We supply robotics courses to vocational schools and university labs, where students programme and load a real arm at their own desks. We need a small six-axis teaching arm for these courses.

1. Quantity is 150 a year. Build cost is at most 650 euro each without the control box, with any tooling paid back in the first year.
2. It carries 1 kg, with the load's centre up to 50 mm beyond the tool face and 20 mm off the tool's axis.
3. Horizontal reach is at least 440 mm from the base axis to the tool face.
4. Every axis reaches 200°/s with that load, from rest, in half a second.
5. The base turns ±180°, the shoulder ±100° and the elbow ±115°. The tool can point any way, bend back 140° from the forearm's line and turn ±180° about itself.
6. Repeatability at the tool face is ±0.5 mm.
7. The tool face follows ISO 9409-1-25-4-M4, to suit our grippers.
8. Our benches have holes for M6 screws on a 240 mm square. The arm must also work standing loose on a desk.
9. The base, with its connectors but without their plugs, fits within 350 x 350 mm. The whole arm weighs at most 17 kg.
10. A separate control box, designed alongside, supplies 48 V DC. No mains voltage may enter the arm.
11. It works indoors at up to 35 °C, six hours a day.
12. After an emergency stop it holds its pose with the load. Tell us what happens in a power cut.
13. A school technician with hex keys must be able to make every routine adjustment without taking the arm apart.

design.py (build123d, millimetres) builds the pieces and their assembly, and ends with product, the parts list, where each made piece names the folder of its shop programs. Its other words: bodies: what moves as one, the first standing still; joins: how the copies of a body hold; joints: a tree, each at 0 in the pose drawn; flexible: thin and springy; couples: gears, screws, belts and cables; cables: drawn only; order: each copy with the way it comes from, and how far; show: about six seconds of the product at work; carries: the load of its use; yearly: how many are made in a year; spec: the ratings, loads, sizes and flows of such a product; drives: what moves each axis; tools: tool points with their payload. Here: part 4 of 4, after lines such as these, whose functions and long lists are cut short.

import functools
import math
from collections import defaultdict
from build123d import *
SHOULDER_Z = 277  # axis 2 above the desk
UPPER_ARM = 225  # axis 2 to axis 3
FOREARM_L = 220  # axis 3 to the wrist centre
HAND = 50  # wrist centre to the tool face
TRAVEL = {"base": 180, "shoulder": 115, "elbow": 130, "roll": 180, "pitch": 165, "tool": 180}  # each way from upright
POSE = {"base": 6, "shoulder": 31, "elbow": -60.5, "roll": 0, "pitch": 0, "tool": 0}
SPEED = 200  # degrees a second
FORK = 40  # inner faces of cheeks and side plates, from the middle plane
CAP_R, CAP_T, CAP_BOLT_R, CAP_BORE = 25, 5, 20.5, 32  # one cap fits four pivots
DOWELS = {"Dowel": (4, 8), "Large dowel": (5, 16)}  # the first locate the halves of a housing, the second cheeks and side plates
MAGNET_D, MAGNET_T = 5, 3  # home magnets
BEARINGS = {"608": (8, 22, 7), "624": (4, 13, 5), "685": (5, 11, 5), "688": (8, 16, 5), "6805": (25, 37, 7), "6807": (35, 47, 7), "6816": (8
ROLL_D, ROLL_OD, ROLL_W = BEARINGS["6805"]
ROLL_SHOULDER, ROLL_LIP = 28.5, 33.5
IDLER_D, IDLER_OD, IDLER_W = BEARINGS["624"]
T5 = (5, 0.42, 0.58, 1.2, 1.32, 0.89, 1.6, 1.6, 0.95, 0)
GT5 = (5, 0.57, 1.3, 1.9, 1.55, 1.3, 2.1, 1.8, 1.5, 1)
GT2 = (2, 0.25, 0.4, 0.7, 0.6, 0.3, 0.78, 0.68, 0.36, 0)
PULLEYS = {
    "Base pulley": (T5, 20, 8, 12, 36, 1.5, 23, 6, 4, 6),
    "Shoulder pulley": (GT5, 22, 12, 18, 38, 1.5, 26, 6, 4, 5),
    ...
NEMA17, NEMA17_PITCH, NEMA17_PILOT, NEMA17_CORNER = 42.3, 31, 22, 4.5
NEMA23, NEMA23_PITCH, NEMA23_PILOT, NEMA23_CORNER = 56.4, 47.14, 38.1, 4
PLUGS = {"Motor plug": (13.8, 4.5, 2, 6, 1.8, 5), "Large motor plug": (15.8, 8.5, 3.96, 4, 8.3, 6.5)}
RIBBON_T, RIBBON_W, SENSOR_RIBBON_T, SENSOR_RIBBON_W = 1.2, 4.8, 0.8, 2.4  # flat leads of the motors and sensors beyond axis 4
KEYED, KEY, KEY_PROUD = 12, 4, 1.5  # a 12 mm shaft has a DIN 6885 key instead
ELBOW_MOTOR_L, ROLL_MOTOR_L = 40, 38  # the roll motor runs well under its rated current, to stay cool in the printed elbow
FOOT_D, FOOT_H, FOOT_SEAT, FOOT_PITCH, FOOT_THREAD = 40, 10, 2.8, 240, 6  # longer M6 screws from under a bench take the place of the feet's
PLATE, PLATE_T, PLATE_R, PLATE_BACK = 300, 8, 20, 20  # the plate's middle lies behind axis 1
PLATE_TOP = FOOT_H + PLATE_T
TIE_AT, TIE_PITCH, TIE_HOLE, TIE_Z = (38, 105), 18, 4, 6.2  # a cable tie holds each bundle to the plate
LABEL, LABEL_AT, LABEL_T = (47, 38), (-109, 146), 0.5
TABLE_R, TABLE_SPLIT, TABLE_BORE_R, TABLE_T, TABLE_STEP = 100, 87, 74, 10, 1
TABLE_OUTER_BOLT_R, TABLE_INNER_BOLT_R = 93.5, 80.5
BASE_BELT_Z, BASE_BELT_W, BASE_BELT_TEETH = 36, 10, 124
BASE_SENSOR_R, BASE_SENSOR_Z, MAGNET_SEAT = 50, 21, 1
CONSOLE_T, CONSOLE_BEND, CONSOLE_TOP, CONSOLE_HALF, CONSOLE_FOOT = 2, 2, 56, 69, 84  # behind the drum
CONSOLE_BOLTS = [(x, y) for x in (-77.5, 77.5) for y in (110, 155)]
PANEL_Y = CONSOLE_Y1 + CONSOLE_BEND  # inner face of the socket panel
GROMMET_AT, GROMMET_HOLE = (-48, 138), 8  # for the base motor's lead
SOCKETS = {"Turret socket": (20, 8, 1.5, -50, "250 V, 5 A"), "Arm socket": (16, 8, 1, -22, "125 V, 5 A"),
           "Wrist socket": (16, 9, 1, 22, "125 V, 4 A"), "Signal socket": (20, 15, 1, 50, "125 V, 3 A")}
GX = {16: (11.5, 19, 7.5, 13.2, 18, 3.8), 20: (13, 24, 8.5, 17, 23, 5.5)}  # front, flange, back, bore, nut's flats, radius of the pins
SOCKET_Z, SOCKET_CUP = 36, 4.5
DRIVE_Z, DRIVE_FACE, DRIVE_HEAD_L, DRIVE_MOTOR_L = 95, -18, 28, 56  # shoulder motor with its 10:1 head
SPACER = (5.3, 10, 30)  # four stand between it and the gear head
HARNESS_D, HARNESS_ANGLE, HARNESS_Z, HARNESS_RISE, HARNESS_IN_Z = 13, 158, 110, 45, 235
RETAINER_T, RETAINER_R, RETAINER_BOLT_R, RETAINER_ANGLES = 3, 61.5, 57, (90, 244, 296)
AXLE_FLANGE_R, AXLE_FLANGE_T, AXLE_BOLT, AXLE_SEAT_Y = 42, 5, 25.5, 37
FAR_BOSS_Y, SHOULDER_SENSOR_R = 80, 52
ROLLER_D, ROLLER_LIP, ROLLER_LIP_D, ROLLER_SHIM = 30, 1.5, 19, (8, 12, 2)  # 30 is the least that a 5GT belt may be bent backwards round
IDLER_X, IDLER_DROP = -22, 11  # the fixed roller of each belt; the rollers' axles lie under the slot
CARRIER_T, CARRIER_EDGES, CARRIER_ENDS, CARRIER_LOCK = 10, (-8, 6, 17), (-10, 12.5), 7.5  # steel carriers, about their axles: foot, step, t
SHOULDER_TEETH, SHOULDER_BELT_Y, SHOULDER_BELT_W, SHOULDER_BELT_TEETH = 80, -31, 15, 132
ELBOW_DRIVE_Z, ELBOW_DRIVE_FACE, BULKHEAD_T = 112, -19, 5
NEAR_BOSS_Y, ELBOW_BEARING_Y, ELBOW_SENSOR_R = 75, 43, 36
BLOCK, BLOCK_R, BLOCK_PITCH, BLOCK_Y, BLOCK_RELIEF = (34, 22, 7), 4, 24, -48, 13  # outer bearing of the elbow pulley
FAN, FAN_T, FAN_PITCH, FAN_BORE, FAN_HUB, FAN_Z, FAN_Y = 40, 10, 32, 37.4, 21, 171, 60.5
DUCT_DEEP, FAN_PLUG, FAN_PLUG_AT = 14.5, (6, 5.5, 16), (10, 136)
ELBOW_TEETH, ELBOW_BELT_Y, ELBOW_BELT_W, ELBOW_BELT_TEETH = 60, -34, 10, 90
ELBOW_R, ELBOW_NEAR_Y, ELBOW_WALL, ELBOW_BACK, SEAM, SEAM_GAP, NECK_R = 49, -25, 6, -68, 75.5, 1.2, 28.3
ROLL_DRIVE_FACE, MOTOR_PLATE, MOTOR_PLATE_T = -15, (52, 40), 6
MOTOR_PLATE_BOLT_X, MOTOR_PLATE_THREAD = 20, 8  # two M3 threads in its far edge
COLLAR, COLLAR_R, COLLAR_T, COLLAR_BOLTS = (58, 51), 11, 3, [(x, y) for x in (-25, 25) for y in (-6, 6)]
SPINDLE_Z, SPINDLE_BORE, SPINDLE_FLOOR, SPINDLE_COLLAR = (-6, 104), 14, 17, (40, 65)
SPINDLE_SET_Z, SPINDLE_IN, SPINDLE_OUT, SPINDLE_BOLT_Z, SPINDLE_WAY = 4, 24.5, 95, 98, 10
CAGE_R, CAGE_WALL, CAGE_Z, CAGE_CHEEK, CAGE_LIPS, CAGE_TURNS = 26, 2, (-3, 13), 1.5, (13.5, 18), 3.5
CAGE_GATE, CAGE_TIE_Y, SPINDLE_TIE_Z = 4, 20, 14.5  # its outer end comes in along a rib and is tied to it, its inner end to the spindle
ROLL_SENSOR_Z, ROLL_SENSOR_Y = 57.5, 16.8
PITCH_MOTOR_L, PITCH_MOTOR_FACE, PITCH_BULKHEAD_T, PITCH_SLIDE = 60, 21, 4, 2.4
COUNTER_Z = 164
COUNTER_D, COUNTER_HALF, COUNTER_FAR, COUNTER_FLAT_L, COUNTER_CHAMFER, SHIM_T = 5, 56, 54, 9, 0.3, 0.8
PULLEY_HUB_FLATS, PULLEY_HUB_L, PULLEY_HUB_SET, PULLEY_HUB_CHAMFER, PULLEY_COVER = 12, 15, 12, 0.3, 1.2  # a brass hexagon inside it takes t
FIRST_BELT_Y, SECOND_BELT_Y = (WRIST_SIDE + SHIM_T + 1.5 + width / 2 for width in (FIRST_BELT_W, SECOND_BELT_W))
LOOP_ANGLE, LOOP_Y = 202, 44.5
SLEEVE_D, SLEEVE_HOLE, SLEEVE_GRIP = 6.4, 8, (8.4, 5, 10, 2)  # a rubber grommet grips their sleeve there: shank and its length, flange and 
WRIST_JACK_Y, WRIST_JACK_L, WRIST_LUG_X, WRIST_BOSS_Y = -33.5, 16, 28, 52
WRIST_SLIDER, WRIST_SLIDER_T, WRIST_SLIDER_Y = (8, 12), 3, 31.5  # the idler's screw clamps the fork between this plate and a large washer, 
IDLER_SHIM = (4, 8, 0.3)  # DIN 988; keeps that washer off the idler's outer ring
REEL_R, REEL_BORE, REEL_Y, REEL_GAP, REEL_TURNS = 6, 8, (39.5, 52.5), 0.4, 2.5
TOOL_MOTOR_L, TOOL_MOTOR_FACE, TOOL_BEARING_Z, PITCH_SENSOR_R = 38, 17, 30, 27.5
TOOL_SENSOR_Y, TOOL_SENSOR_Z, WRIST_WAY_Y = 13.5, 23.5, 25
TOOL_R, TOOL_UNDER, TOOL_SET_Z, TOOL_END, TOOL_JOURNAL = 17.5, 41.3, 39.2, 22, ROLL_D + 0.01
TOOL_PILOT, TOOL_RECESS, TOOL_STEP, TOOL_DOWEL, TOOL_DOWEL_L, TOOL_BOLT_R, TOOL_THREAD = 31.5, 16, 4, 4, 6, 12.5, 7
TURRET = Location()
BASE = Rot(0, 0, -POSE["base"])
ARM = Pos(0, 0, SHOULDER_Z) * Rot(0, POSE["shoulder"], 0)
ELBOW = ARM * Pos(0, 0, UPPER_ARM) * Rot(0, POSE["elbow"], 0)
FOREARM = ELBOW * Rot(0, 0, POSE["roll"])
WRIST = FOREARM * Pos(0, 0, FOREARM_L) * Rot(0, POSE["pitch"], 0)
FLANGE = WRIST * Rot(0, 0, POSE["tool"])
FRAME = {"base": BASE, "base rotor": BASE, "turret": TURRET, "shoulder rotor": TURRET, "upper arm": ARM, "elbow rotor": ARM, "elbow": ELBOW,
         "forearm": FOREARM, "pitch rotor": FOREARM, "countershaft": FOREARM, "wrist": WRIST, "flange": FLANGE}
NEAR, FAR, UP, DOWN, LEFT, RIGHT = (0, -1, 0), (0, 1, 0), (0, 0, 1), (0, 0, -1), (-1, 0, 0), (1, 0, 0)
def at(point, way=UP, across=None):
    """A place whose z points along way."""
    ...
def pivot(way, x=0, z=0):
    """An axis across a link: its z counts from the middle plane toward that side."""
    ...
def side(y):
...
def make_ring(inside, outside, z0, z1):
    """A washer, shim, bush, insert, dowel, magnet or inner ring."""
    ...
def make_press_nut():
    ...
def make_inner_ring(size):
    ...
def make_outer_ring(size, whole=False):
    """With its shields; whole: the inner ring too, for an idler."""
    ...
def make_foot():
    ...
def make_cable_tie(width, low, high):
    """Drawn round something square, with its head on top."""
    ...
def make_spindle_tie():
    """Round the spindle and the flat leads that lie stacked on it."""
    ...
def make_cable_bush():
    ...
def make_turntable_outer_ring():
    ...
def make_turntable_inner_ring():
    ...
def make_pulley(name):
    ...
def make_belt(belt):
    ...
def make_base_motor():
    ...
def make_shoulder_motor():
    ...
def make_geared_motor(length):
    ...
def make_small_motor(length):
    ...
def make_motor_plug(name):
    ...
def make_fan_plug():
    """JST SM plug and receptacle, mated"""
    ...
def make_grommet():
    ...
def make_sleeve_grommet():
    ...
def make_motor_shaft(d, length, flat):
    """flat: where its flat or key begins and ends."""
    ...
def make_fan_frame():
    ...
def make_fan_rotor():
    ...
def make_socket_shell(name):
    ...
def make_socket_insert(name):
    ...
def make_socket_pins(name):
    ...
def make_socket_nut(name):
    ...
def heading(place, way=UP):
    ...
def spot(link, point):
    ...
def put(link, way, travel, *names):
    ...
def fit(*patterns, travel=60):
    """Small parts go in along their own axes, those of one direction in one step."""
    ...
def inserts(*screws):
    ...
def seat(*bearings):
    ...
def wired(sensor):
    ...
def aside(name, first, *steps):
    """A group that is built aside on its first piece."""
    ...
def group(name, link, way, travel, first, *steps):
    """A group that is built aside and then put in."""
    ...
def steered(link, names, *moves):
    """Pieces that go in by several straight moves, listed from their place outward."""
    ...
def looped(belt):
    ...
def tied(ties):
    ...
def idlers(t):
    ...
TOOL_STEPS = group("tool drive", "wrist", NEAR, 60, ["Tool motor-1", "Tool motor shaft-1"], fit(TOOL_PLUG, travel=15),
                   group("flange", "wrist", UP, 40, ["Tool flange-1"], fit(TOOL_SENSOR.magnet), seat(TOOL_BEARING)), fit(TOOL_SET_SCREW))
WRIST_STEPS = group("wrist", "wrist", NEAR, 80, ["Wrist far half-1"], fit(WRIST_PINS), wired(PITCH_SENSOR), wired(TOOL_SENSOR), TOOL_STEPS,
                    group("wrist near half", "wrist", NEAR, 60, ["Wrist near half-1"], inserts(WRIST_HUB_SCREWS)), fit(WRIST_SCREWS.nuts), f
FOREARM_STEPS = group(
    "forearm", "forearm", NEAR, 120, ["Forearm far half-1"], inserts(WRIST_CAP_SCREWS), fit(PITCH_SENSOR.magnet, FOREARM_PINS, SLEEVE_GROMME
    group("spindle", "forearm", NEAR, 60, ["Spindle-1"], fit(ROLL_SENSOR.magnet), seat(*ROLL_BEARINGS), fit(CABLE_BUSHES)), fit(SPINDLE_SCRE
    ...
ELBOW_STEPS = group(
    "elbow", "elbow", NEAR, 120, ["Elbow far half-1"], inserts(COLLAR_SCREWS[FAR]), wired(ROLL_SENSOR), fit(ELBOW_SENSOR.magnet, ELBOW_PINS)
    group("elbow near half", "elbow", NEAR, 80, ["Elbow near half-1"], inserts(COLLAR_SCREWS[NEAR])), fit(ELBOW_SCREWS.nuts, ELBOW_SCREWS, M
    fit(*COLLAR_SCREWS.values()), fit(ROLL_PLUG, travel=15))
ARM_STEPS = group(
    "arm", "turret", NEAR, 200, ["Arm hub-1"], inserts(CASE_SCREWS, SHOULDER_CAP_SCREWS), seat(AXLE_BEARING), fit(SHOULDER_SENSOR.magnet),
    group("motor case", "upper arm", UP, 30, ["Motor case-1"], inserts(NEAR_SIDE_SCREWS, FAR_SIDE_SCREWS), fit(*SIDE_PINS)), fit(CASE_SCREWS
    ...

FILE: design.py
ORDER = [
    {"put": ["Base plate-1"]}, *fit(BASE_SENSOR.magnet), *put("base", UP, 20, "Rating plate-1"),
    *put("base", DOWN, 20, *(f"Foot-{k + 1}" for k in range(len(FEET)))), *fit(FOOT_SCREWS),
    *put("base", UP, 30, "Turntable outer ring-1", "Turntable inner ring-1"), *fit(TABLE_SCREWS),
    *group("base ring", "turret", UP, 40, ["Base ring-1"], inserts(DRUM_SCREWS), wired(BASE_SENSOR)), *fit(RING_SCREWS), *looped("Base belt-1"),
    *group("drum", "turret", UP, 30, ["Drum-1"], inserts(DECK_SCREWS)), *fit(DRUM_SCREWS, travel=120),
    *group("shoulder drive", "turret", NEAR, 170, ["Shoulder motor-1", "Shoulder motor shaft-1"], put("turret", NEAR, 40, "Shoulder pulley-1"), fit(SHOULDER_PULLEY_SCREWS)),
    *fit(DRIVE_SCREWS, travel=90), *fit(SHOULDER_PLUG, travel=25),
    *group("deck", "turret", UP, 30, ["Deck-1"], inserts(*CHEEK_TIES.values(), *CHEEK_SCREWS.values()), fit(*CHEEK_PINS)), *fit(DECK_SCREWS),
    *group("far cheek", "turret", FAR, 60, ["Far cheek-1"], inserts(FAR_CAP_SCREWS), wired(SHOULDER_SENSOR), put("turret", NEAR, 30, "Axle-1"), fit(AXLE_SCREWS)),
    *fit(CHEEK_TIES[FAR], CHEEK_SCREWS[FAR]), *ARM_STEPS, *looped("Shoulder belt-1"),
    *fit(OUTRIGGER_SPACERS, travel=70), *group("outrigger", "turret", NEAR, 50, ["Outrigger-1"], seat(OUTRIGGER_BEARING)), *fit(OUTRIGGER_SCREWS, travel=80),
    *group("near cheek", "turret", NEAR, 80, ["Near cheek-1"], seat(MAIN_BEARING), put("turret", FAR, 30, "Retainer-1"), fit(RETAINER_SCREWS), idlers(SHOULDER_IDLERS)),
    *fit(CHEEK_TIES[NEAR], CHEEK_SCREWS[NEAR]),
    *put("turret", NEAR, 60, "Shoulder cap-1"), *fit(SHOULDER_CAP_SCREWS), *put("turret", FAR, 20, "Pivot cap-1"), *fit(FAR_CAP_SCREWS),
    *tied(TIES),
    *aside("console", ["Console-1"], fit(BASE_MOTOR_NUTS, travel=20), put("base", UP, 10, "Grommet-1"),
           *[steered("base", [f"{name} {part}-1" for part in ("shell", "insert", "pins")], (0, -16, 0), (0, 0, -40)) + put("base", FAR, 30, f"{name} nut-1") for name in SOCKETS],
           put("base", UP, 40, "Base motor-1", "Base motor shaft-1"), fit(BASE_MOTOR_SCREWS, travel=90), fit(BASE_PLUG, travel=15),
           put("base", DOWN, 50, "Base pulley-1"), fit(BASE_PULLEY_SCREWS, travel=20)),
    # The console is set down 9 too near the ring, with its pulley inside the slack belt, and is then drawn back.
    *steered("base", ["@console"], (0, -9, 0), (0, 0, 160)), *fit(CONSOLE_WASHERS, CONSOLE_SCREWS), *put("turret", NEAR, 40, "Hatch-1")]


# ---------------------------------------------------------------- entries of the product
def printed(name, **more):
    return {name: {"folder": name.lower().replace(" ", "_"), "material": "ASA", "finish": "#ffd000 plastic", **more}}


def made(name, material, finish, threads=()):
    return {name: {"folder": name.lower().replace(" ", "_"), "material": material, "finish": finish, **({"threads": list(threads)} if threads else {})}}


def unit(name, material, finish, grams, threads=()):
    return {"bought": name, "material": material, "finish": finish, "grams": grams, **({"threads": list(threads)} if threads else {})}


def tapped(places, d, start, end):
    return [{"male": False, "d": d, "pitch": PITCH[d], "from": list((p * Pos(0, 0, start)).position), "to": list((p * Pos(0, 0, end)).position)} for p in places]


def stepper(name, sold_as, grams, shaft_grams, threads=()):
    return {name: unit(sold_as, "laminated steel and aluminium", "black paint", grams, threads), f"{name} shaft": unit(sold_as, "steel", "ground steel", shaft_grams)}


def pulley_entry(name, sold_as, grams):
    _, _, hole, _, _, _, hub_d, hub, screw, _ = PULLEYS[name]
    return {name: unit(sold_as, "aluminium 6061", "aluminium", grams, tapped([at((0, 0, hub / 2), way) for way in (RIGHT, FAR)], screw, hole / 2, hub_d / 2))}


def belt_entry(name, belt, grams):
    form, material = {T5: ("T5", "polyurethane rubber on steel cords"), GT5: ("5GT", "rubber on glass cords"), GT2: ("GT2", "rubber")}[belt.form]
    return {name: {**unit(f"timing belt {form}, {belt.width} wide, endless, {belt.teeth * belt.form[0]} long, {belt.teeth} teeth", material, "black rubber", grams), "flexible": True}}


def carrier_entry(name, locks):
    return made(name, "mild steel S235", "blackened steel", tapped([Location()], 8, 0, CARRIER_T) + tapped(on_top([(x, IDLER_DROP) for x in locks], 0), 4, 0, CARRIER_T))


def socket_entry(name):
    size, pins, _, _, rating = SOCKETS[name]
    sold_as = f"GX aviation connector, {size} mm panel socket, {pins} pins, {rating}"
    grams = {16: (9.6, 1.2, 0.9, 1.4), 20: (14.9, 2.4, 2.2, 2.4)}[size]
    return {f"{name} shell": unit(sold_as, "zinc alloy, nickel plated", "nickel", grams[0], [{**tapped([Location()], size, 0, GX[size][0])[0], "male": True}]),
            f"{name} insert": unit(sold_as, "phenolic", "black plastic", grams[1]), f"{name} pins": unit(sold_as, "brass, silver plated", "brass", grams[2]),
            f"{name} nut": unit(sold_as, "brass, nickel plated", "nickel", grams[3], tapped([Location()], size, CONSOLE_T, CONSOLE_T + 2))}


def bearing_entry(size, grams=None):
    if not grams:
        return {f"Bearing {size} {ring} ring": {"bought": f"BEARING {size}"} for ring in ("outer", "inner")}
    name = "deep groove ball bearing {}-ZZ, {} x {} x {}".format(size, *BEARINGS[size])
    return {f"Bearing {size} {ring} ring": unit(name, "bearing steel", "ground steel", g) for ring, g in zip(("outer", "inner"), grams)}

def fasteners():
    kinds = {name: name.rpartition(" ") for name in PLACES}
    return {name: {"bought": f"{STANDARD[kind]} {size}", **({"finish": "blackened steel"} if "screw" in kind else {})} for name, (kind, _, size) in kinds.items() if kind in STANDARD}


def axis(name, on, moves, point, way):
    return {"name": name, "type": "hinge", "on": on, "moves": moves, "at": spot(moves, point), "axis": heading(FRAME[moves], way),
            **({"range": [-TRAVEL[name] - POSE[name], TRAVEL[name] - POSE[name]]} if name in TRAVEL else {})}


def drive(joint, rated, peak):
    return {"joint": joint, "by": [f"{joint.title()} motor-1", f"{joint.title()} motor shaft-1"], "rated": rated, "peak": peak, "speed": SPEED, "brake": False}


def seated(bearing, housing, shaft, inner="press"):
    return [[bearing.outer.names[0], housing, "press"], [bearing.inner.names[0], shaft, inner]]


# ---------------------------------------------------------------- cables
def station(link, point, way, across=RIGHT):
    """A point of a cable's way on a link; the leads lie side by side along across."""
    z = Vector(way).normalized()
    return link, Location(Plane(point, Vector(across) - z * z.dot(Vector(across)), z))


def cable(d, stations, finish="black rubber"):
    return {"d": d, "finish": finish, "through": [[link, spot(link, place.position), heading(FRAME[link] * place)] for link, place in stations]}


def cups(socket):
    size, _, _, x, _ = SOCKETS[socket]
    return station("base", (x, PANEL_Y - GX[size][2] - SOCKET_CUP, SOCKET_Z), NEAR)


def into(plug):
    """The end of a lead, in the back of its plug."""
    return plug.link, plug.places[0] * at((0, 0, PLUGS[plug.piece][4]), DOWN)


def laid(lane, stations):
    """The stations of one lead in a bundle."""
    return [(link, place * Pos(*lane)) for link, place in stations]


def clock_spring(outer, inner, place, radii, turns):
    """A free spiral round a place's z, from its -x side at the outer radius, on one link, to the inner radius on the next. The flat leads lie side by side along that z."""
    steps, stations = round(8 * turns), []
    for k in range(steps + 1):
        r, link = radii[0] + (radii[1] - radii[0]) * k / steps, outer if k < steps / 2 else inner
        along = at((r, 0, 0), ((radii[1] - radii[0]) / (math.tau * turns), r, 0), UP)
        stations.append((link, FRAME[link].inverse() * FRAME[outer] * place * Rot(0, 0, 180 + 45 * k) * along))
    return stations


def lead(d, socket, lane, shared, *own, finish="black rubber"):
    """From a socket's pins through a cable tie under the plate and along the shared way, in its lane, and then on its own to its end."""
    x = SOCKETS[socket][3]
    start = [cups(socket), station("base", (x * 0.6 + math.copysign(14, x), 140.5, 21), (0, -0.1, -1)),
             station("base", (x * 0.4 + math.copysign(21, x), 123, 6), (math.copysign(42, x) - x, -70, -9)),
             station("base", (math.copysign(TIE_AT[0], x), TIE_AT[1], TIE_Z), NEAR), station("base", (0, 30, 5), NEAR), station("base", (0, 8, 27), UP)]
    spread = [0.4, 0.8, 0.7, 0.65] + [1] * (len(start + shared) - 4)
    return cable(d, [(link, place * Pos(lane[0] * k, lane[1] * k)) for (link, place), k in zip(start + shared, spread)] + list(own), finish)


def on_harness(along):
    plane = Plane(HARNESS_OUT)
    return station("turret", plane.origin + plane.z_dir * along, plane.z_dir, -plane.y_dir)


HARNESS = [on_harness(-8), station("turret", (-84, 38, 140), (0.1, 0.3, 1), FAR), station("turret", (-61, 69, 186), (0.55, 0.45, 0.7), (0, 1, -0.7)),
           station("turret", (-31, 81, 219), (0.75, 0, 0.66), (0, 1, -1)), station("turret", (-3, 72.5, HARNESS_IN_Z - 1), (0.78, -0.55, 0.3), (1, 1, -1))]
TO_CHEEK = [station("turret", (-38, 18, 60), (-0.8, 0.25, 0.45), (0.3, 1, 0)), *HARNESS, station("turret", (6, 56, 254), (0, -0.1, 1))]
TO_CASE = TO_CHEEK + [station("turret", (0, 38, SHOULDER_Z), NEAR), station("upper arm", (0, 8, 26), UP), station("upper arm", (-2, 14, 60), UP)]
TO_FAN = TO_CASE + [station("upper arm", (-12.5, 36, 79.5), FAR), station("upper arm", (-11.5, 51.3, 91.5), (0.1, 0, 1)), station("upper arm", (0, 51.2, 132), UP)]  # past the elbow motor's plug
TO_RING = TO_FAN + [station("upper arm", (0, 45, 157), UP), station("upper arm", (0, 44.7, 186), UP), station("upper arm", (0, 51.7, 195.2), (0, 0.92, 0.4))]
TO_ELBOW = TO_RING + [station("upper arm", (0, 61, 211), UP), station("upper arm", (0, 47, UPPER_ARM), NEAR)]
ROLL_SPRING = [  # takes up the turning of axis 4, between the ties on the cage's rib and on the spindle
    station("elbow", (-16, 30.5, CAGE_MIDDLE), LEFT, UP), station("elbow", (RIBBON_T / 2 - CAGE_R, CAGE_TIE_Y + 1, CAGE_MIDDLE), NEAR, UP),
    *clock_spring("elbow", "forearm", Pos(0, 0, CAGE_MIDDLE), (CAGE_R - RIBBON_T / 2, (ROLL_D + RIBBON_T) / 2), CAGE_TURNS),
    station("forearm", (*polar(ROLL_D / 2 + 1.4, 45), CAGE_MIDDLE), (-1, 1, 0), UP)]
THROUGH_SPINDLE = [  # stacked, and at rest on the forearm
    station("forearm", (0, 14.1, SPINDLE_TIE_Z + 0.5), UP), station("forearm", (0, 15.4, 20.3), UP), station("forearm", (0, 10, SPINDLE_IN + 1), NEAR),
    station("forearm", (0, 6, SPINDLE_IN + 1), NEAR), station("forearm", (0, -1, 33), UP), station("forearm", (0, 1, 87), UP), station("forearm", (0, -7, SPINDLE_OUT), NEAR)]
WRIST_LOOP = [  # at rest on the forearm too
    station("forearm", (0, -29, SPINDLE_OUT - 1), NEAR), station("forearm", (-2, -52, 117), (-0.25, 0, 1)), station("forearm", (-45, -52, 162), (-0.72, 0.05, 0.69), (1, 0, 1)),
    station("forearm", (-92, -14, 199), (-0.05, 1, 0.05), (1, 0, 1)), station("forearm", (-62, 40, 199), (0.9, 0.4, 0.15), DOWN),
    *[station("forearm", Vector(0, LOOP_Y, FOREARM_L) - LOOP_IN * r, LOOP_IN, FAR) for r in (CAP_R + 3, CAP_R + 0.5 - SLEEVE_GRIP[1])]]
# This spring takes up the turning of axis 5; its first eighth of a turn is glued to the wall, and its last to the reel.
PITCH_SPRING = clock_spring("forearm", "wrist", at((0, LOOP_Y, FOREARM_L), FAR), ((CAP_BORE - RIBBON_T) / 2, REEL_R + RIBBON_T / 2), REEL_TURNS)
THROUGH_REEL = [station("wrist", (-1, 35, 0), NEAR), station("wrist", (-1, 30, 0), NEAR)]
BAND = RIBBON_W / 2 + SENSOR_RIBBON_W / 2  # from the middle of a motor's flat lead to that of the sensor's beside it
SIGNAL = "Signal socket"


def to_wrist(roll_lane, stack, pitch_lane):
    """A flat lead's way from the elbow into the wrist, by its places in the first spring, in the stack and in the second spring."""
    into_reel = station("wrist", (2.6, LOOP_Y + pitch_lane - 0.8, -3.8), (-1, -0.35, 0.1))
    return [*laid((roll_lane, 0), ROLL_SPRING), *laid(stack, THROUGH_SPINDLE + WRIST_LOOP), *laid((pitch_lane, 0), PITCH_SPRING), into_reel, *laid(stack, THROUGH_REEL)]


CABLES = [
    cable(4, [cups("Turret socket"), station("base", (*GROMMET_AT, CONSOLE_TOP - 1), UP), station("base", (-58, 133, 109), UP), into(BASE_PLUG)]),  # base motor
    lead(4, "Turret socket", (-7.5, 2), [], station("turret", (-24, 22, 52), (-0.6, 0.5, 0.5)), station("turret", (-42, 38, 76), UP), station("turret", (-38, 40, 122), (0.2, 0.2, 1)),
         station("turret", (-29.5, 51, 146), (0.25, 0.3, 1)), station("turret", (-14, 57, 156), RIGHT, UP), into(SHOULDER_PLUG)),  # shoulder motor
    lead(3, "Arm socket", (4.4, 0), TO_CASE, station("upper arm", (1, 28, 74.6), FAR), station("upper arm", (0, 34.5, 74.6), FAR), into(ELBOW_PLUG)),  # elbow motor
    lead(3, "Arm socket", (-3.6, 0), TO_ELBOW, station("elbow", (-0.5, 27.5, -9), (0, -0.75, -0.66)), station("elbow", (0, 23, -19), DOWN), station("elbow", (0, 23.3, -46), DOWN),
         station("elbow", (0, 31, -59), (0, 1, -0.6)), station("elbow", (0, 36.5, -67), DOWN), into(ROLL_PLUG)),  # roll motor
    lead(RIBBON_T, "Wrist socket", (0.4, 0.6), TO_ELBOW, *laid((RIBBON_W / 2, 0), ROLL_SPRING), *laid((0, 1), THROUGH_SPINDLE),
         station("forearm", (0, -27, 95), NEAR), into(PITCH_PLUG)),  # pitch motor
    lead(RIBBON_T, "Wrist socket", (0.4, -0.6), TO_ELBOW, *to_wrist(-RIBBON_W / 2, (0, -0.2), 0), station("wrist", (-10, 23.1, -7), (-0.82, 0, -0.57)),
         station("wrist", (-20, 23.1, -14), (-0.8, -0.2, -0.5)), station("wrist", (-26.5, 16, -16.5), (-0.4, -1, 0)), station("wrist", (-32.5, 6, -16.3), (-0.3, -1, 0)),
         station("wrist", (-29, 0, -16), (0.8, -0.6, 0), UP)),  # tool motor
    lead(1.8, SIGNAL, (7, 0), [], station("turret", (24, 2, 47), RIGHT, FAR), station("turret", (BASE_SENSOR_R - 6, 0, 30), DOWN)),  # base sensor
    lead(1.8, SIGNAL, (3.8, -3), TO_CHEEK, station("turret", (3, 59, 312), UP), station("turret", (0, 49, SHOULDER_Z + SHOULDER_SENSOR_R - 3), NEAR)),  # shoulder sensor
    lead(1.8, SIGNAL, (2, -2.2), TO_RING, station("upper arm", (4, 57, 215), UP), station("upper arm", (0, 57, 249), UP),
         station("upper arm", (0, 49, UPPER_ARM + ELBOW_SENSOR_R - 3), NEAR)),  # elbow sensor
    lead(1.8, SIGNAL, (2.2, 2.2), TO_ELBOW, station("elbow", (3, 30.7, 12), UP), station("elbow", (0, 25.5, 31), UP), station("elbow", (0, 24.5, ROLL_SENSOR_Z + 1), UP)),  # roll sensor
    lead(SENSOR_RIBBON_T, SIGNAL, (0, 1.6), TO_ELBOW, *to_wrist(-RIBBON_W / 2 - BAND, (-1.2, -1.2), -BAND), station("wrist", (1, 23.1, -9), DOWN),
         station("wrist", (1, 22.6, -20), DOWN), station("wrist", (0, 19.5, 2 - PITCH_SENSOR_R), (0, -1, -1))),  # pitch sensor
    lead(SENSOR_RIBBON_T, SIGNAL, (0, 2.4), TO_ELBOW, *to_wrist(RIBBON_W / 2 + BAND, (1.2, -1.2), BAND), station("wrist", (0, 23.3, 9), UP),
         station("wrist", (0, 22.5, TOOL_SENSOR_Z - 3), (0, -0.3, 1))),  # tool sensor
    *[lead(1.2, SIGNAL, (x - 0.3, -1.9), TO_FAN[:-1], station("upper arm", (FAN_PLUG_AT[0] + x, 52, FAN_PLUG_AT[1] - FAN_PLUG[2] / 2), UP), finish=finish)
      for x, finish in ((0.6, "red plastic"), (-0.6, "black rubber"))],  # +5 V and ground to the fan's plug
    *[cable(1.2, [station("upper arm", (FAN_PLUG_AT[0] + x, 52, z), UP) for z in (FAN_PLUG_AT[1] + FAN_PLUG[2] / 2, FAN_Z - FAN / 2)], finish)
      for x, finish in ((0.6, "red plastic"), (-0.6, "black rubber"))],  # the fan's own leads
    cable(HARNESS_D, HARNESS),  # spiral wrap round the harness
    cable(SLEEVE_D, WRIST_LOOP)]  # sleeve round the wrist's leads


if __name__ == "__main__":
    pivot_cap, press_nut, idler_carrier = make_pivot_cap(), make_press_nut(), make_idler_carrier()
    shoulder_roller, elbow_roller = make_shoulder_roller(), make_elbow_roller()
    assembly = Compound(children=[
        BASE * make_base_plate(),  # Base plate-1
        BASE * Pos(*LABEL_AT, PLATE_TOP) * make_rating_plate(),  # Rating plate-1
        *[BASE * place * make_foot() for place in on_top(FEET, FOOT_H)],  # Foot
        BASE * make_turntable_outer_ring(),  # Turntable outer ring-1
        TURRET * make_turntable_inner_ring(),  # Turntable inner ring-1
        BASE * make_console(),  # Console-1
        BASE * SOCKET_AT["Turret socket"] * make_socket_shell("Turret socket"),  # Turret socket shell-1
        BASE * SOCKET_AT["Turret socket"] * make_socket_insert("Turret socket"),  # Turret socket insert-1
        BASE * SOCKET_AT["Turret socket"] * make_socket_pins("Turret socket"),  # Turret socket pins-1
        BASE * SOCKET_AT["Turret socket"] * make_socket_nut("Turret socket"),  # Turret socket nut-1
        BASE * SOCKET_AT["Arm socket"] * make_socket_shell("Arm socket"),  # Arm socket shell-1
        BASE * SOCKET_AT["Arm socket"] * make_socket_insert("Arm socket"),  # Arm socket insert-1
        BASE * SOCKET_AT["Arm socket"] * make_socket_pins("Arm socket"),  # Arm socket pins-1
        BASE * SOCKET_AT["Arm socket"] * make_socket_nut("Arm socket"),  # Arm socket nut-1
        BASE * SOCKET_AT["Wrist socket"] * make_socket_shell("Wrist socket"),  # Wrist socket shell-1
        BASE * SOCKET_AT["Wrist socket"] * make_socket_insert("Wrist socket"),  # Wrist socket insert-1
        BASE * SOCKET_AT["Wrist socket"] * make_socket_pins("Wrist socket"),  # Wrist socket pins-1
        BASE * SOCKET_AT["Wrist socket"] * make_socket_nut("Wrist socket"),  # Wrist socket nut-1
        BASE * SOCKET_AT["Signal socket"] * make_socket_shell("Signal socket"),  # Signal socket shell-1
        BASE * SOCKET_AT["Signal socket"] * make_socket_insert("Signal socket"),  # Signal socket insert-1
        BASE * SOCKET_AT["Signal socket"] * make_socket_pins("Signal socket"),  # Signal socket pins-1
        BASE * SOCKET_AT["Signal socket"] * make_socket_nut("Signal socket"),  # Signal socket nut-1
        BASE * Pos(*GROMMET_AT, CONSOLE_TOP) * make_grommet(),  # Grommet-1
        BASE * BASE_MOTOR * make_base_motor(),  # Base motor-1
        BASE * BASE_MOTOR * clocked(BASE_MOTOR, BASE_PULLEY) * make_motor_shaft(8, 21, (6, 21)),  # Base motor shaft-1
        BASE * BASE_PULLEY * make_pulley("Base pulley"),  # Base pulley-1
        BASE * Pos(0, 0, BASE_BELT_Z) * make_belt(BASE_BELT),  # Base belt-1
        TURRET * make_base_ring(),  # Base ring-1
        TURRET * make_drum(),  # Drum-1
        TURRET * make_hatch(),  # Hatch-1
        TURRET * make_deck(),  # Deck-1
        TURRET * make_near_cheek(),  # Near cheek-1
        TURRET * make_far_cheek(),  # Far cheek-1
        TURRET * Location(side(-FORK)) * Pos(0, SHOULDER_Z) * make_retainer(),  # Retainer-1
        TURRET * at((0, FORK + AXLE_FLANGE_T, SHOULDER_Z), NEAR) * make_axle(),  # Axle-1
        TURRET * at((0, FAR_BOSS_Y, SHOULDER_Z), FAR) * pivot_cap,  # Pivot cap-1
        TURRET * SHOULDER_DRIVE * make_shoulder_motor(),  # Shoulder motor-1
        TURRET * SHOULDER_DRIVE * clocked(SHOULDER_DRIVE, SHOULDER_PULLEY) * make_motor_shaft(KEYED, 36, (6, 29)),  # Shoulder motor shaft-1
        TURRET * SHOULDER_PULLEY * make_pulley("Shoulder pulley"),  # Shoulder pulley-1
        TURRET * Location(side(SHOULDER_BELT_Y)) * make_belt(SHOULDER_BELT),  # Shoulder belt-1
        TURRET * at((0, OUTRIGGER_Y, DRIVE_Z), FAR) * make_outrigger(),  # Outrigger-1
        ARM * make_arm_hub(),  # Arm hub-1
        ARM * make_shoulder_cap(),  # Shoulder cap-1
        ARM * make_motor_case(),  # Motor case-1
        ARM * make_near_side_plate(),  # Near side plate-1
        ARM * make_far_side_plate(),  # Far side plate-1
        ARM * at((0, BLOCK_Y, ELBOW_DRIVE_Z), FAR) * make_bearing_block(),  # Bearing block-1
        ARM * at((0, -NEAR_BOSS_Y, UPPER_ARM), NEAR) * pivot_cap,  # Pivot cap-2
        ARM * at((0, FAR_BOSS_Y, UPPER_ARM), FAR) * pivot_cap,  # Pivot cap-3
        ARM * make_fan_shroud(),  # Fan shroud-1
        ARM * FAN_PLACE * make_fan_frame(),  # Fan frame-1
        ARM * FAN_PLACE * make_fan_rotor(),  # Fan rotor-1
        ARM * Pos(FAN_PLUG_AT[0], FORK + DUCT_DEEP - FAN_PLUG[1] / 2, FAN_PLUG_AT[1]) * make_fan_plug(),  # Fan plug-1
        ARM * ELBOW_DRIVE * make_geared_motor(ELBOW_MOTOR_L),  # Elbow motor-1
        ARM * ELBOW_DRIVE * clocked(ELBOW_DRIVE, ELBOW_PULLEY) * make_motor_shaft(8, 34, (18, 28)),  # Elbow motor shaft-1
        ARM * ELBOW_PULLEY * make_pulley("Elbow pulley"),  # Elbow pulley-1
        ARM * Location(side(ELBOW_BELT_Y)) * make_belt(ELBOW_BELT),  # Elbow belt-1

        ELBOW * make_elbow_near_half(),  # Elbow near half-1
        ELBOW * make_elbow_far_half(),  # Elbow far half-1
        ELBOW * ROLL_DRIVE * make_motor_plate(),  # Motor plate-1
        ELBOW * Pos(0, 0, ELBOW_BACK - COLLAR_T) * make_motor_collar(),  # Motor collar-1
        ELBOW * ROLL_MOTOR * make_geared_motor(ROLL_MOTOR_L),  # Roll motor-1
        FOREARM * ROLL_DRIVE * make_motor_shaft(8, 30, (15, 30)),  # Roll motor shaft-1
        FOREARM * make_spindle(),  # Spindle-1
        FOREARM * make_forearm_near_half(),  # Forearm near half-1
        FOREARM * make_forearm_far_half(),  # Forearm far half-1
        FOREARM * at((0, WRIST_BOSS_Y, FOREARM_L), FAR) * pivot_cap,  # Pivot cap-4
        PLACES["Sleeve grommet"][0] * make_sleeve_grommet(),  # Sleeve grommet-1
        FOREARM * PITCH_MOTOR * make_small_motor(PITCH_MOTOR_L),  # Pitch motor-1
        FOREARM * PITCH_MOTOR * clocked(PITCH_MOTOR, PITCH_PULLEY) * make_motor_shaft(5, 24, (9, 24)),  # Pitch motor shaft-1
        FOREARM * PITCH_PULLEY * make_pulley("Wrist pulley"),  # Wrist pulley-1
        FOREARM * Location(side(FIRST_BELT_Y)) * make_belt(FIRST_BELT),  # First wrist belt-1
        FOREARM * COUNTER * make_large_wrist_pulley(),  # Large wrist pulley-1
        FOREARM * COUNTER * PULLEY_HUB * make_pulley_hub(),  # Pulley hub-1
        FOREARM * COUNTER * at((0, COUNTER_FAR - COUNTER_HALF, 0), FAR) * make_countershaft(),  # Countershaft-1
        FOREARM * COUNTER_PULLEY * make_pulley("Wide wrist pulley"),  # Wide wrist pulley-1
        FOREARM * Location(side(-SECOND_BELT_Y)) * make_belt(SECOND_BELT),  # Second wrist belt-1
        WRIST * make_wrist_near_half(),  # Wrist near half-1
        WRIST * make_wrist_far_half(),  # Wrist far half-1
        WRIST * make_wrist_hub(),  # Wrist hub-1
        WRIST * TOOL_MOTOR * make_small_motor(TOOL_MOTOR_L),  # Tool motor-1
        FLANGE * Pos(0, 0, TOOL_MOTOR_FACE) * make_motor_shaft(5, 24, (9, 24)),  # Tool motor shaft-1
        FLANGE * make_tool_flange(),  # Tool flange-1
        PLACES["Shoulder slider"][0] * make_shoulder_slider(),  # Shoulder slider-1
        PLACES["Elbow slider"][0] * make_elbow_slider(),  # Elbow slider-1
        PLACES["Wrist slider"][0] * make_wrist_slider(),  # Wrist slider-1
        PLACES["Idler shim"][0] * make_ring(*IDLER_SHIM[:2], 0, IDLER_SHIM[2]),  # Idler shim-1
        *[place * idler_carrier for place in PLACES["Idler carrier"]],  # Idler carrier
        *[place * shoulder_roller for place in PLACES["Shoulder roller"]],  # Shoulder roller
        *[place * elbow_roller for place in PLACES["Elbow roller"]],  # Elbow roller
        *[place * make_motor_plug("Motor plug") for place in PLACES["Motor plug"]],  # Motor plug
        *[place * make_motor_plug("Large motor plug") for place in PLACES["Large motor plug"]],  # Large motor plug
        *[place * make_cable_tie(TIE_PITCH - 2.8, TIE_Z - 3.8, PLATE_TOP) for place in PLACES["Cable tie"]],  # Cable tie
        PLACES["Cage tie"][0] * make_cable_tie(CAGE_ENDS[1] - CAGE_ENDS[0], -CAGE_WALL - RIBBON_T, 0),  # Cage tie-1
        PLACES["Spindle tie"][0] * make_spindle_tie(),  # Spindle tie-1
        *[place * make_home_sensor_board() for place in PLACES["Home sensor board"]],  # Home sensor board
        *[place * Pos(0, 0, -MAGNET_T) * make_ring(0, MAGNET_D, 0, MAGNET_T) for place in PLACES["Home magnet"]],  # Home magnet
        *[place * make_board_screw() for place in PLACES["Board screw"]],  # Board screw
        *[place * make_outer_ring("624", whole=True) for place in PLACES["Idler bearing 624"]],  # Idler bearing 624
        *[place * make_outer_ring("608", whole=True) for place in PLACES["Idler bearing 608"]],  # Idler bearing 608
        *[place * make_ring(*ROLLER_SHIM[:2], 0, ROLLER_SHIM[2]) for place in PLACES["Roller shim"]],  # Roller shim
        *[place * make_ring(*SPACER[:2], 0, SPACER[2]) for place in PLACES["Spacer"]],  # Spacer
        *[place * make_ring(COUNTER_D, 6.8, 0, SHIM_T) for place in PLACES["Shim"]],  # Shim
        *[place * make_cable_bush() for place in PLACES["Cable bush"]],  # Cable bush
        *[place * make_ring(0, DOWELS["Dowel"][0], 0, DOWELS["Dowel"][1]) for place in PLACES["Dowel"]],  # Dowel
        *[place * make_ring(0, DOWELS["Large dowel"][0], 0, DOWELS["Large dowel"][1]) for place in PLACES["Large dowel"]],  # Large dowel
        *[place * make_ring(*WASHER[:2], 0, WASHER[2]) for place in PLACES["Washer M4"]],  # Washer M4
        *[place * make_ring(*LARGE_WASHER[:2], 0, LARGE_WASHER[2]) for place in PLACES["Large washer"]],  # Large washer
        *[place * press_nut for place in PLACES["Press nut M4"]],  # Press nut M4
        *[place * make_outer_ring("6816") for place in PLACES["Bearing 6816 outer ring"]],  # Bearing 6816 outer ring
        *[place * make_inner_ring("6816") for place in PLACES["Bearing 6816 inner ring"]],  # Bearing 6816 inner ring
        *[place * make_outer_ring("6807") for place in PLACES["Bearing 6807 outer ring"]],  # Bearing 6807 outer ring
        *[place * make_inner_ring("6807") for place in PLACES["Bearing 6807 inner ring"]],  # Bearing 6807 inner ring
        *[place * make_outer_ring("6805") for place in PLACES["Bearing 6805 outer ring"]],  # Bearing 6805 outer ring
        *[place * make_inner_ring("6805") for place in PLACES["Bearing 6805 inner ring"]],  # Bearing 6805 inner ring
        *[place * make_outer_ring("688") for place in PLACES["Bearing 688 outer ring"]],  # Bearing 688 outer ring
        *[place * make_inner_ring("688") for place in PLACES["Bearing 688 inner ring"]],  # Bearing 688 inner ring
        *[place * make_outer_ring("685") for place in PLACES["Bearing 685 outer ring"]],  # Bearing 685 outer ring
        *[place * make_inner_ring("685") for place in PLACES["Bearing 685 inner ring"]],  # Bearing 685 inner ring
        *[place * make_outer_ring("6901") for place in PLACES["Bearing 6901 outer ring"]],  # Bearing 6901 outer ring
        *[place * make_inner_ring("6901") for place in PLACES["Bearing 6901 inner ring"]],  # Bearing 6901 inner ring
        *[place * make_screw("Button screw", 3, 8) for place in PLACES["Button screw M3x8"]],  # Button screw M3x8
        *[place * make_screw("Button screw", 3, 10) for place in PLACES["Button screw M3x10"]],  # Button screw M3x10
        *[place * make_screw("Button screw", 3, 20) for place in PLACES["Button screw M3x20"]],  # Button screw M3x20
        *[place * make_screw("Button screw", 6, 10) for place in PLACES["Button screw M6x10"]],  # Button screw M6x10
        *[place * make_screw("Button screw", 8, 20) for place in PLACES["Button screw M8x20"]],  # Button screw M8x20
        *[place * make_screw("Button screw", 8, 25) for place in PLACES["Button screw M8x25"]],  # Button screw M8x25
        *[place * make_screw("Cap screw", 3, 8) for place in PLACES["Cap screw M3x8"]],  # Cap screw M3x8
        *[place * make_screw("Cap screw", 3, 16) for place in PLACES["Cap screw M3x16"]],  # Cap screw M3x16
        *[place * make_screw("Cap screw", 3, 20) for place in PLACES["Cap screw M3x20"]],  # Cap screw M3x20
        *[place * make_screw("Cap screw", 3, 25) for place in PLACES["Cap screw M3x25"]],  # Cap screw M3x25
        *[place * make_screw("Cap screw", 3, 35) for place in PLACES["Cap screw M3x35"]],  # Cap screw M3x35
        *[place * make_screw("Cap screw", 3, 50) for place in PLACES["Cap screw M3x50"]],  # Cap screw M3x50
        *[place * make_screw("Cap screw", 3, 70) for place in PLACES["Cap screw M3x70"]],  # Cap screw M3x70
        *[place * make_screw("Cap screw", 4, 10) for place in PLACES["Cap screw M4x10"]],  # Cap screw M4x10
        *[place * make_screw("Cap screw", 4, 12) for place in PLACES["Cap screw M4x12"]],  # Cap screw M4x12
        *[place * make_screw("Cap screw", 4, 14) for place in PLACES["Cap screw M4x14"]],  # Cap screw M4x14
        *[place * make_screw("Cap screw", 4, 16) for place in PLACES["Cap screw M4x16"]],  # Cap screw M4x16
        *[place * make_screw("Cap screw", 4, 20) for place in PLACES["Cap screw M4x20"]],  # Cap screw M4x20
        *[place * make_screw("Cap screw", 4, 25) for place in PLACES["Cap screw M4x25"]],  # Cap screw M4x25
        *[place * make_screw("Cap screw", 4, 40) for place in PLACES["Cap screw M4x40"]],  # Cap screw M4x40
        *[place * make_screw("Cap screw", 5, 50) for place in PLACES["Cap screw M5x50"]],  # Cap screw M5x50
        *[place * make_screw("Cap screw", 5, 70) for place in PLACES["Cap screw M5x70"]],  # Cap screw M5x70
        *[place * make_ring(3, 4, -6, 0) for place in PLACES["Insert M3x6"]],  # Insert M3x6
        *[place * make_ring(4, 5, -8, 0) for place in PLACES["Insert M4x8"]],  # Insert M4x8
        *[place * make_nut("Lock nut", 3) for place in PLACES["Lock nut M3"]],  # Lock nut M3
        *[place * make_nut("Nut", 3) for place in PLACES["Nut M3"]],  # Nut M3
        *[place * make_screw("Set screw", 3, 5) for place in PLACES["Set screw M3x5"]],  # Set screw M3x5
        *[place * make_screw("Set screw", 3, 12) for place in PLACES["Set screw M3x12"]],  # Set screw M3x12
        *[place * make_screw("Set screw", 3, 16) for place in PLACES["Set screw M3x16"]],  # Set screw M3x16
        *[place * make_screw("Set screw", 4, 5) for place in PLACES["Set screw M4x5"]],  # Set screw M4x5
        *[place * make_screw("Set screw", 4, 6) for place in PLACES["Set screw M4x6"]],  # Set screw M4x6
        *[place * make_screw("Set screw", 4, 8) for place in PLACES["Set screw M4x8"]],  # Set screw M4x8
        *[place * make_screw("Set screw", 4, 20) for place in PLACES["Set screw M4x20"]],  # Set screw M4x20
        *[place * make_screw("Set screw", 4, 30) for place in PLACES["Set screw M4x30"]],  # Set screw M4x30
        *[place * make_screw("Sunk screw", 4, 16) for place in PLACES["Sunk screw M4x16"]],  # Sunk screw M4x16
    ])

product = {
    "name": "Six-axis desk-top teaching arm",
    "yearly": 150,
    "pieces": {
        **made("Base plate", "mild steel S235", "black paint", tapped(on_top(FEET, FOOT_H), FOOT_THREAD, 0, PLATE_T)
               + tapped(on_top(ring_of(TABLE_OUTER_BOLT_R) + CONSOLE_BOLTS, FOOT_H), 4, 0, PLATE_T)),
        **made("Rating plate", "aluminium 5052-H32", "aluminium"),
        **made("Console", "steel DC01", "black paint"),
        **made("Retainer", "mild steel S235", "zinc steel", tapped(on_top(RETAINER_BOLTS, 0), 3, 0, RETAINER_T)),
        **made("Axle", "aluminium 6061-T6", "aluminium", tapped(on_top(AXLE_BOLTS, 0), 4, 0, AXLE_FLANGE_T)),
        **carrier_entry("Idler carrier", [CARRIER_LOCK]), **carrier_entry("Shoulder slider", SHOULDER_IDLERS.lock_x), **carrier_entry("Elbow slider", ELBOW_IDLERS.lock_x),
        **made("Wrist slider", "mild steel S235", "blackened steel", tapped([Location()], IDLER_D, 0, WRIST_SLIDER_T)),
        **made("Shoulder roller", "acetal (POM)", "black plastic"), **made("Elbow roller", "acetal (POM)", "black plastic"),
        **made("Outrigger", "aluminium 6061-T6", "aluminium"),
        **made("Bearing block", "aluminium 6061-T6", "aluminium", tapped(on_top(BLOCK_BOLTS, 0), 4, 0, -BLOCK[2])),
        **made("Motor plate", "aluminium 6061-T6", "aluminium", tapped(on_side(MOTOR_PLATE_BOLTS, MOTOR_PLATE[1] / 2), 3, 0, -MOTOR_PLATE_THREAD)),
        **made("Motor collar", "aluminium 5052-H32", "black paint"),
        **made("Spindle", "aluminium 6061-T6", "aluminium", tapped([at((0, 0, SPINDLE_SET_Z), way) for way in (RIGHT, FAR)], 4, SPINDLE_SOCKET / 2, ROLL_D / 2)
               + tapped([pivot(FAR, z=SPINDLE_BOLT_Z)], 4, SPINDLE_BORE / 2, ROLL_D / 2)),
        **made("Countershaft", "stainless steel 303", "stainless steel"),
        **made("Pulley hub", "brass C360", "brass", tapped(PULLEY_HUB_HOLES, 3, COUNTER_D / 2, PULLEY_HUB_FLATS / 2)),
        **made("Tool flange", "aluminium 6061-T6", "#ffd000 paint", tapped(on_top(TOOL_BOLTS, HAND), 4, 0, -TOOL_THREAD) + tapped([at((0, 0, TOOL_SET_Z), RIGHT)], 3, 2.5, ROLL_SHOULDER / 2)),
        **made("Home sensor board", "FR4", "green plastic"),
        **{name: entry for piece in (
            "Base ring", "Drum", "Hatch", "Deck", "Near cheek", "Far cheek", "Pivot cap", "Arm hub", "Shoulder cap", "Motor case", "Near side plate", "Far side plate", "Fan shroud",
            "Elbow near half", "Elbow far half", "Forearm near half", "Forearm far half", "Large wrist pulley", "Wrist near half", "Wrist far half",
            "Wrist hub") for name, entry in printed(piece).items()},
        # The geared motors of axes 2 and 3 are made to order by the lot, with a short head and long shafts: no stock head fits across the drum
        **stepper("Base motor", "NEMA stepper motor 23, 56 x 76, D shaft 8, 1.9 N m, 2.8 A", 1040, 11),
        **stepper("Shoulder motor", "NEMA stepper motor 24, 60 x 56, 1.65 N m, 4 A, with short planetary gearbox 10:1 made to order, keyed shaft 12", 1340, 38,
                  tapped(on_top(square_of(NEMA23_PITCH), -DRIVE_HEAD_L), 5, 0, 12) + tapped(on_top(OUTRIGGER_BOLTS, 0), 5, 0, -14)),
        **stepper("Elbow motor", "NEMA stepper motor 17, 42 x 40, 0.42 N m, 1.7 A, with planetary gearbox 10:1, D shaft 8 made to length", 480, 16, tapped(on_top(HEAD_BOLTS, 0), 3, 0, -6)),
        **stepper("Roll motor", "NEMA stepper motor 17, 42 x 38, 0.4 N m, 1.7 A, with planetary gearbox 10:1, D shaft 8", 460, 15, tapped(on_top(HEAD_BOLTS, 0), 3, 0, -6)),
        **stepper("Pitch motor", "NEMA stepper motor 17, 42 x 60, D shaft 5, 0.65 N m, 2.1 A", 495, 5, tapped(on_top(square_of(NEMA17_PITCH), 0), 3, 0, -4.5)),
        **stepper("Tool motor", "NEMA stepper motor 17, 42 x 38, D shaft 5, 0.4 N m, 1.7 A", 275, 5, tapped(on_top(square_of(NEMA17_PITCH), 0), 3, 0, -4.5)),
        **pulley_entry("Base pulley", "timing pulley T5, 20 teeth, 10 mm belt, bore 8", 33),
        **pulley_entry("Shoulder pulley", "timing pulley 5GT, 22 teeth, 15 mm belt, bore 12, keyway", 50),
        **pulley_entry("Elbow pulley", "timing pulley 5GT, 16 teeth, 10 mm belt, bore 8", 19),
        **pulley_entry("Wrist pulley", "timing pulley GT2, 20 teeth, 6 mm belt, bore 5", 6),
        **pulley_entry("Wide wrist pulley", "timing pulley GT2, 20 teeth, 10 mm belt, bore 5", 7),
        **belt_entry("Base belt", BASE_BELT, 15), **belt_entry("Shoulder belt", SHOULDER_BELT, 39), **belt_entry("Elbow belt", ELBOW_BELT, 18),
        **belt_entry("First wrist belt", FIRST_BELT, 1.3), **belt_entry("Second wrist belt", SECOND_BELT, 2.8),
        **bearing_entry("6816", (85, 65)), **bearing_entry("6807", (17, 12)), **bearing_entry("6805"), **bearing_entry("688"), **bearing_entry("685"), **bearing_entry("6901"),
        **{f"Idler bearing {size}": {"bought": f"BEARING {size}"} for size in ("608", "624")},
        "Turntable outer ring": unit("aluminium turntable ball bearing, 200 mm", "aluminium", "aluminium", 200),

        "Turntable inner ring": unit("aluminium turntable ball bearing, 200 mm", "aluminium", "aluminium", 190, tapped(RING_SCREWS.mouths, 4, 0, -TABLE_T)),
        "Foot": unit("rubber foot 40 x 10, screw hole M6, 36 kg", "rubber", "black rubber", 14),
        **{name: {**unit(f"cable tie 2.5 x {length}, nylon, 80 N", "nylon", "black plastic", 0.2), "flexible": True} for name, length in (("Cable tie", 100), ("Cage tie", 100), ("Spindle tie", 120))},
        "Fan frame": unit("axial fan 40 x 40 x 10, 5 V, 11 m3/h", "pbt, glass-filled", "black plastic", 9.9),
        "Fan rotor": unit("axial fan 40 x 40 x 10, 5 V, 11 m3/h", "pbt, glass-filled", "dark grey plastic", 6.8),
        **{piece: entry for name in SOCKETS for piece, entry in socket_entry(name).items()},
        "Grommet": {**unit("rubber grommet for an 8 mm hole, 8 x 5, 2 mm panel", "rubber", "black rubber", 0.5), "flexible": True},
        "Sleeve grommet": {**unit("rubber strain-relief grommet for an 8 mm hole, 6.4 mm cable", "rubber", "black rubber", 0.3), "flexible": True},
        "Motor plug": unit("JST PHR-6 plug, keyed, 2 A", "nylon", "white plastic", 0.3),
        "Large motor plug": unit("JST VHR-4N plug, keyed, 10 A, contacts for 0.33 to 0.83 mm2", "nylon", "white plastic", 1.6),
        "Fan plug": unit("JST SM plug and receptacle, 2 poles, keyed, 3 A", "nylon", "black plastic", 0.6),
        "Home magnet": {"bought": "MAGNET 5x3"},
        "Board screw": {"bought": "TAPPING 2.2x6.5"},
        **{name: {"bought": f"ISO2338 {d}x{length}"} for name, (d, length) in DOWELS.items()},
        "Large washer": unit("large washer ISO 7093, M4, 4.3 x 12 x 1", "steel", "blackened steel", 0.8),
        "Roller shim": unit("bearing spacer 8 x 12 x 2", "steel", "steel", 1),
        "Idler shim": unit("shim ring DIN 988, 4 x 8 x 0.3", "steel", "steel", 0.1),
        "Spacer": unit("aluminium spacer, plain, for M5, 5.3 x 10 x 30", "aluminium", "aluminium", 4.6),
        "Cable bush": unit("nylon snap bush with rounded mouths, for a 10 mm hole, bore 7.5", "nylon", "black plastic", 0.4),
        "Shim": unit("bearing spacer 5 x 6.8 x 0.8", "steel", "steel", 0.1),
        **fasteners()},
    "bodies": {link: copies + MEMBERS[link] for link, copies in {
        "base": ["Base plate-1"],
        "base rotor": ["Base motor shaft-1", "Base pulley-1"],
        "turret": ["Drum-1", "Turntable inner ring-1", "Base ring-1", "Hatch-1", "Deck-1", "Near cheek-1", "Far cheek-1", "Retainer-1", "Axle-1", "Pivot cap-1",
                   "Shoulder motor-1", "Outrigger-1", "Shoulder belt-1"],
        "shoulder rotor": ["Shoulder motor shaft-1", "Shoulder pulley-1"],
        "upper arm": ["Arm hub-1", "Shoulder cap-1", "Motor case-1", "Near side plate-1", "Far side plate-1", "Bearing block-1", "Pivot cap-2", "Pivot cap-3",
                      "Fan shroud-1", "Fan frame-1", "Fan rotor-1", "Fan plug-1", "Elbow motor-1", "Elbow belt-1"],
        "elbow rotor": ["Elbow motor shaft-1", "Elbow pulley-1"],
        "elbow": ["Elbow far half-1", "Elbow near half-1", "Motor plate-1", "Motor collar-1", "Roll motor-1"],
        "forearm": ["Forearm far half-1", "Forearm near half-1", "Spindle-1", "Roll motor shaft-1", "Pivot cap-4", "Pitch motor-1",
                    "First wrist belt-1", "Second wrist belt-1"],
        "pitch rotor": ["Pitch motor shaft-1", "Wrist pulley-1"],
        "countershaft": ["Countershaft-1", "Large wrist pulley-1", "Pulley hub-1", "Wide wrist pulley-1"],
        "wrist": ["Wrist far half-1", "Wrist near half-1", "Wrist hub-1", "Tool motor-1"],
        "flange": ["Tool flange-1", "Tool motor shaft-1"]}.items()},
    "joins": [
        *PRESSED,  # the knurled inserts are melted in, and the cable bushes and plugs snap in
        ["Rating plate-1", "Base plate-1", "glue"], ["Fan plug-1", "Far side plate-1", "glue"], ["Hatch-1", "Drum-1", "snap"], *[[name, "Base plate-1", "tie"] for name in TIES.names],
        ["Cage tie-1", "Elbow far half-1", "tie"], ["Spindle tie-1", "Spindle-1", "tie"], ["Pulley hub-1", "Large wrist pulley-1", "glue"],
        *[[sensor.magnet.names[0], host, "glue"] for sensor, host in ((BASE_SENSOR, "Base plate-1"), (SHOULDER_SENSOR, "Arm hub-1"), (ELBOW_SENSOR, "Elbow far half-1"),
                                                                     (ROLL_SENSOR, "Spindle-1"), (PITCH_SENSOR, "Forearm far half-1"), (TOOL_SENSOR, "Tool flange-1"))],
        # Bearings are tight in the bored prints and bedded on printed journals; on the axle, spindle and shafts and in block and outrigger they are a push fit
        ["Turntable inner ring-1", "Base ring-1", "glue"], *seated(MAIN_BEARING, "Near cheek-1", "Arm hub-1", "glue"), *seated(AXLE_BEARING, "Arm hub-1", "Axle-1"),
        *seated(ELBOW_BEARINGS[NEAR], "Near side plate-1", "Elbow near half-1", "glue"), *seated(ELBOW_BEARINGS[FAR], "Far side plate-1", "Elbow far half-1", "glue"),
        *seated(BLOCK_BEARING, "Bearing block-1", "Elbow motor shaft-1"), *seated(OUTRIGGER_BEARING, "Outrigger-1", "Shoulder motor shaft-1"),
        *[[bearing.inner.names[0], "Spindle-1", "press"] for bearing in ROLL_BEARINGS],
        *seated(WRIST_BEARINGS[NEAR], "Forearm near half-1", "Wrist near half-1", "glue"), *seated(WRIST_BEARINGS[FAR], "Forearm far half-1", "Wrist far half-1", "glue"),
        *seated(COUNTER_BEARINGS[NEAR], "Forearm near half-1", "Countershaft-1"), *seated(COUNTER_BEARINGS[FAR], "Forearm far half-1", "Countershaft-1"),
        [TOOL_BEARING.inner.names[0], "Tool flange-1", "press"],
        *[[f"{name} insert-1", f"{name} shell-1", "press"] for name in SOCKETS]],  # sold assembled
    "joints": [
        axis("base", "base", "turret", (0, 0, PLATE_TOP + TABLE_T / 2), UP),
        axis("base rotor", "base", "base rotor", (0, BASE_MOTOR_Y, CONSOLE_TOP), UP),
        axis("shoulder", "turret", "upper arm", (0, 0, 0), FAR),
        axis("shoulder rotor", "turret", "shoulder rotor", (0, DRIVE_FACE, DRIVE_Z), FAR),
        axis("elbow", "upper arm", "elbow", (0, 0, 0), FAR),
        axis("elbow rotor", "upper arm", "elbow rotor", (0, ELBOW_DRIVE_FACE, ELBOW_DRIVE_Z), FAR),
        axis("roll", "elbow", "forearm", (0, 0, SEAM), UP),
        axis("pitch", "forearm", "wrist", (0, 0, 0), FAR),
        axis("countershaft", "forearm", "countershaft", (0, 0, COUNTER_Z), FAR),
        axis("pitch rotor", "forearm", "pitch rotor", (0, PITCH_MOTOR_FACE, PITCH_MOTOR_Z), FAR),
        axis("tool", "wrist", "flange", (0, 0, TOOL_BEARING_Z), UP)],
    "couples": [
        {"follows": "base rotor", "drive": "base", "between": ["Base pulley-1", "Base ring-1"], "belt": "Base belt-1"},
        {"follows": "shoulder rotor", "drive": "shoulder", "between": ["Shoulder pulley-1", "Arm hub-1"], "belt": "Shoulder belt-1"},
        {"follows": "elbow rotor", "drive": "elbow", "between": ["Elbow pulley-1", "Elbow near half-1"], "belt": "Elbow belt-1"},
        {"follows": "countershaft", "drive": "pitch", "between": ["Wide wrist pulley-1", "Wrist hub-1"], "belt": "Second wrist belt-1"},
        {"follows": "pitch rotor", "drive": "countershaft", "between": ["Wrist pulley-1", "Large wrist pulley-1"], "belt": "First wrist belt-1"}],
    # Ratios: 5.4, 10 x 3.64, 10 x 3.75, 10, 3 x 3.6 and 1, less 5% a planetary stage.
    # At the drivers' currents below the axes hold 10.3, 41.3, 14.1, 2.5, 2.8 and 0.4 N m. Peak: no more than that. Rated: half of it at most, and within the belt's working pull.
    # At full speed 48 V still gives 34 N m on axis 2 and 12 on axis 3. Motors 2, 3 and 5 stall, at 650, 295 and 120 N of belt pull, before their belts' teeth jump.
    # The rated load may lie 50 beyond the flange and 20 off its axis. With the prints at their true weight and a start to full speed in 0.5 s,
    # it asks 4.2, 19, 6.4, 1.1, 1.1 and 0.2 N m of axes 1 to 6.
    # Loose on its feet the robot is righted by 22.5 N m, against 14.4 from that load at full reach and 2 more at a third of its speed, to which the controller
    # then holds it. For full speed it is bolted to the bench through its feet.
    "drives": [drive("base", 5, 10), drive("shoulder", 20.4, 40), drive("elbow", 7, 13.5), drive("roll", 1.15, 2.3), drive("pitch", 1.4, 2.8), drive("tool", 0.2, 0.4)],
    "tools": [{"on": "Tool flange-1", "at": spot("flange", (0, 0, HAND)), "payload_kg": 1}],
    # The control box (left out) holds a fused, earthed mains inlet, a 48 V 6 A supply, a fused 6 V 8 A holding supply, a fused 5 V 1 A converter, the controller,
    # six chopper drivers and a latching stop button with a timed safety relay. No mains reaches the arm, and like others of its kind it has no brakes or encoders.
    # Stop: the axes ramp down, each to a step at which both windings carry plus. After 0.5 s make-before-break contacts put motors 2 to 6 on the holding rail, each with
    # its windings and a resistor in series, at its driver's current, or 1.1 A for the tool motor; then the 48 V rail opens. Plain DC cannot turn a motor, and holds the arm with its load.
    # Mains failure: closing contacts short the windings of motors 2 to 5. They drag with 20, 4, 1 and 1.7 N m at most, and with less the faster they turn: the empty arm sinks
    # from rest, but a loaded or descending one falls. So it is parked before it is switched off, and nobody reaches under it.
    # 48 V rail, by driver and socket, four wires a motor, each lead with a keyed plug at its motor; its contacts are threaded through the joints and then clicked in:
    #   driver 1, 2.8 A: base motor, and driver 2, limited to 2.9 A: shoulder motor; turret socket, 0.5 mm2, VH plugs
    #   driver 3, 1.6 A: elbow motor, and driver 4, limited to 1.1 A: roll motor; arm socket, 0.22 mm2, PH plugs
    #   driver 5, limited to 0.85 A: pitch motor, and driver 6, 1.7 A: tool motor; wrist socket, extra-flexible flat leads of 0.22 mm2, PH plugs, pin 9 free
    #   A moving axis has the whole current. At rest it has what holds twice the torque of its weights, and half of the whole at least.
    #   The controller counts the tool motor's heat: it gives the whole current in bursts, and 1.1 A in the mean at most, which holds 0.26 N m.
    # 5 V rail, 0.25 A, signal socket: pins 1 to 6 home inputs of axes 1 to 6; 7 to 10 +5 V and 11 to 14 ground for the fan and the six sensor boards,
    # two wires a cup at most; pin 15 free.
    # Homing: the arm is stood upright by hand, on its zero marks and with its hatch to the front. Each axis then searches 20 degrees each way, and stops if it finds no magnet.
    "cables": CABLES,
    # Plain nuts and set screws go in with thread lock; bearing block and outrigger are tightened last, and the pitch motor once its belt is taut.
    # The shoulder motor's screws are tightened once its belt has drawn the head up against the cradle.
    # The belts are set to 210 N (axis 2), 95 N (axis 3) and 60 N (wrist hub), over half their rated pull, and to 44 N (axis 1) and 14 N (pitch motor), which those motors' bearings allow.
    # The base ring's spigot is bedded in the turntable. While the epoxy is wet its rim is centred to 0.1 of run-out and its screws are tightened; its belt is set at the tightest angle.
    # Both clock springs are wound with their axes at zero.
    "order": ORDER,
    "show": [
        {"move": {"base": -40, "shoulder": 14, "elbow": 145, "pitch": 50}, "seconds": 1.4},
        {"move": {"shoulder": 32, "elbow": 138, "pitch": 39, "tool": 90}, "seconds": 0.7},
        {"move": {"base": -90, "shoulder": -10, "elbow": 125, "roll": 90, "pitch": 70}, "seconds": 1.0},
        {"move": {"base": -150, "shoulder": 32, "elbow": 138, "roll": 0, "pitch": 39, "tool": -100}, "seconds": 1.3},
        {"move": {"base": 0, "shoulder": 0, "elbow": 0, "pitch": 0, "tool": 0}, "seconds": 1.6}],
    "carries": [{"on": ["Tool flange-1"], "newtons": 10}],
    "spec": {"grams": 15300, "volts": 48, "mates": [["Tool flange-1", f"PCD {2 * TOOL_BOLT_R:g}"], ["Base plate-1", f"holes {FOOT_PITCH}"]]},
}
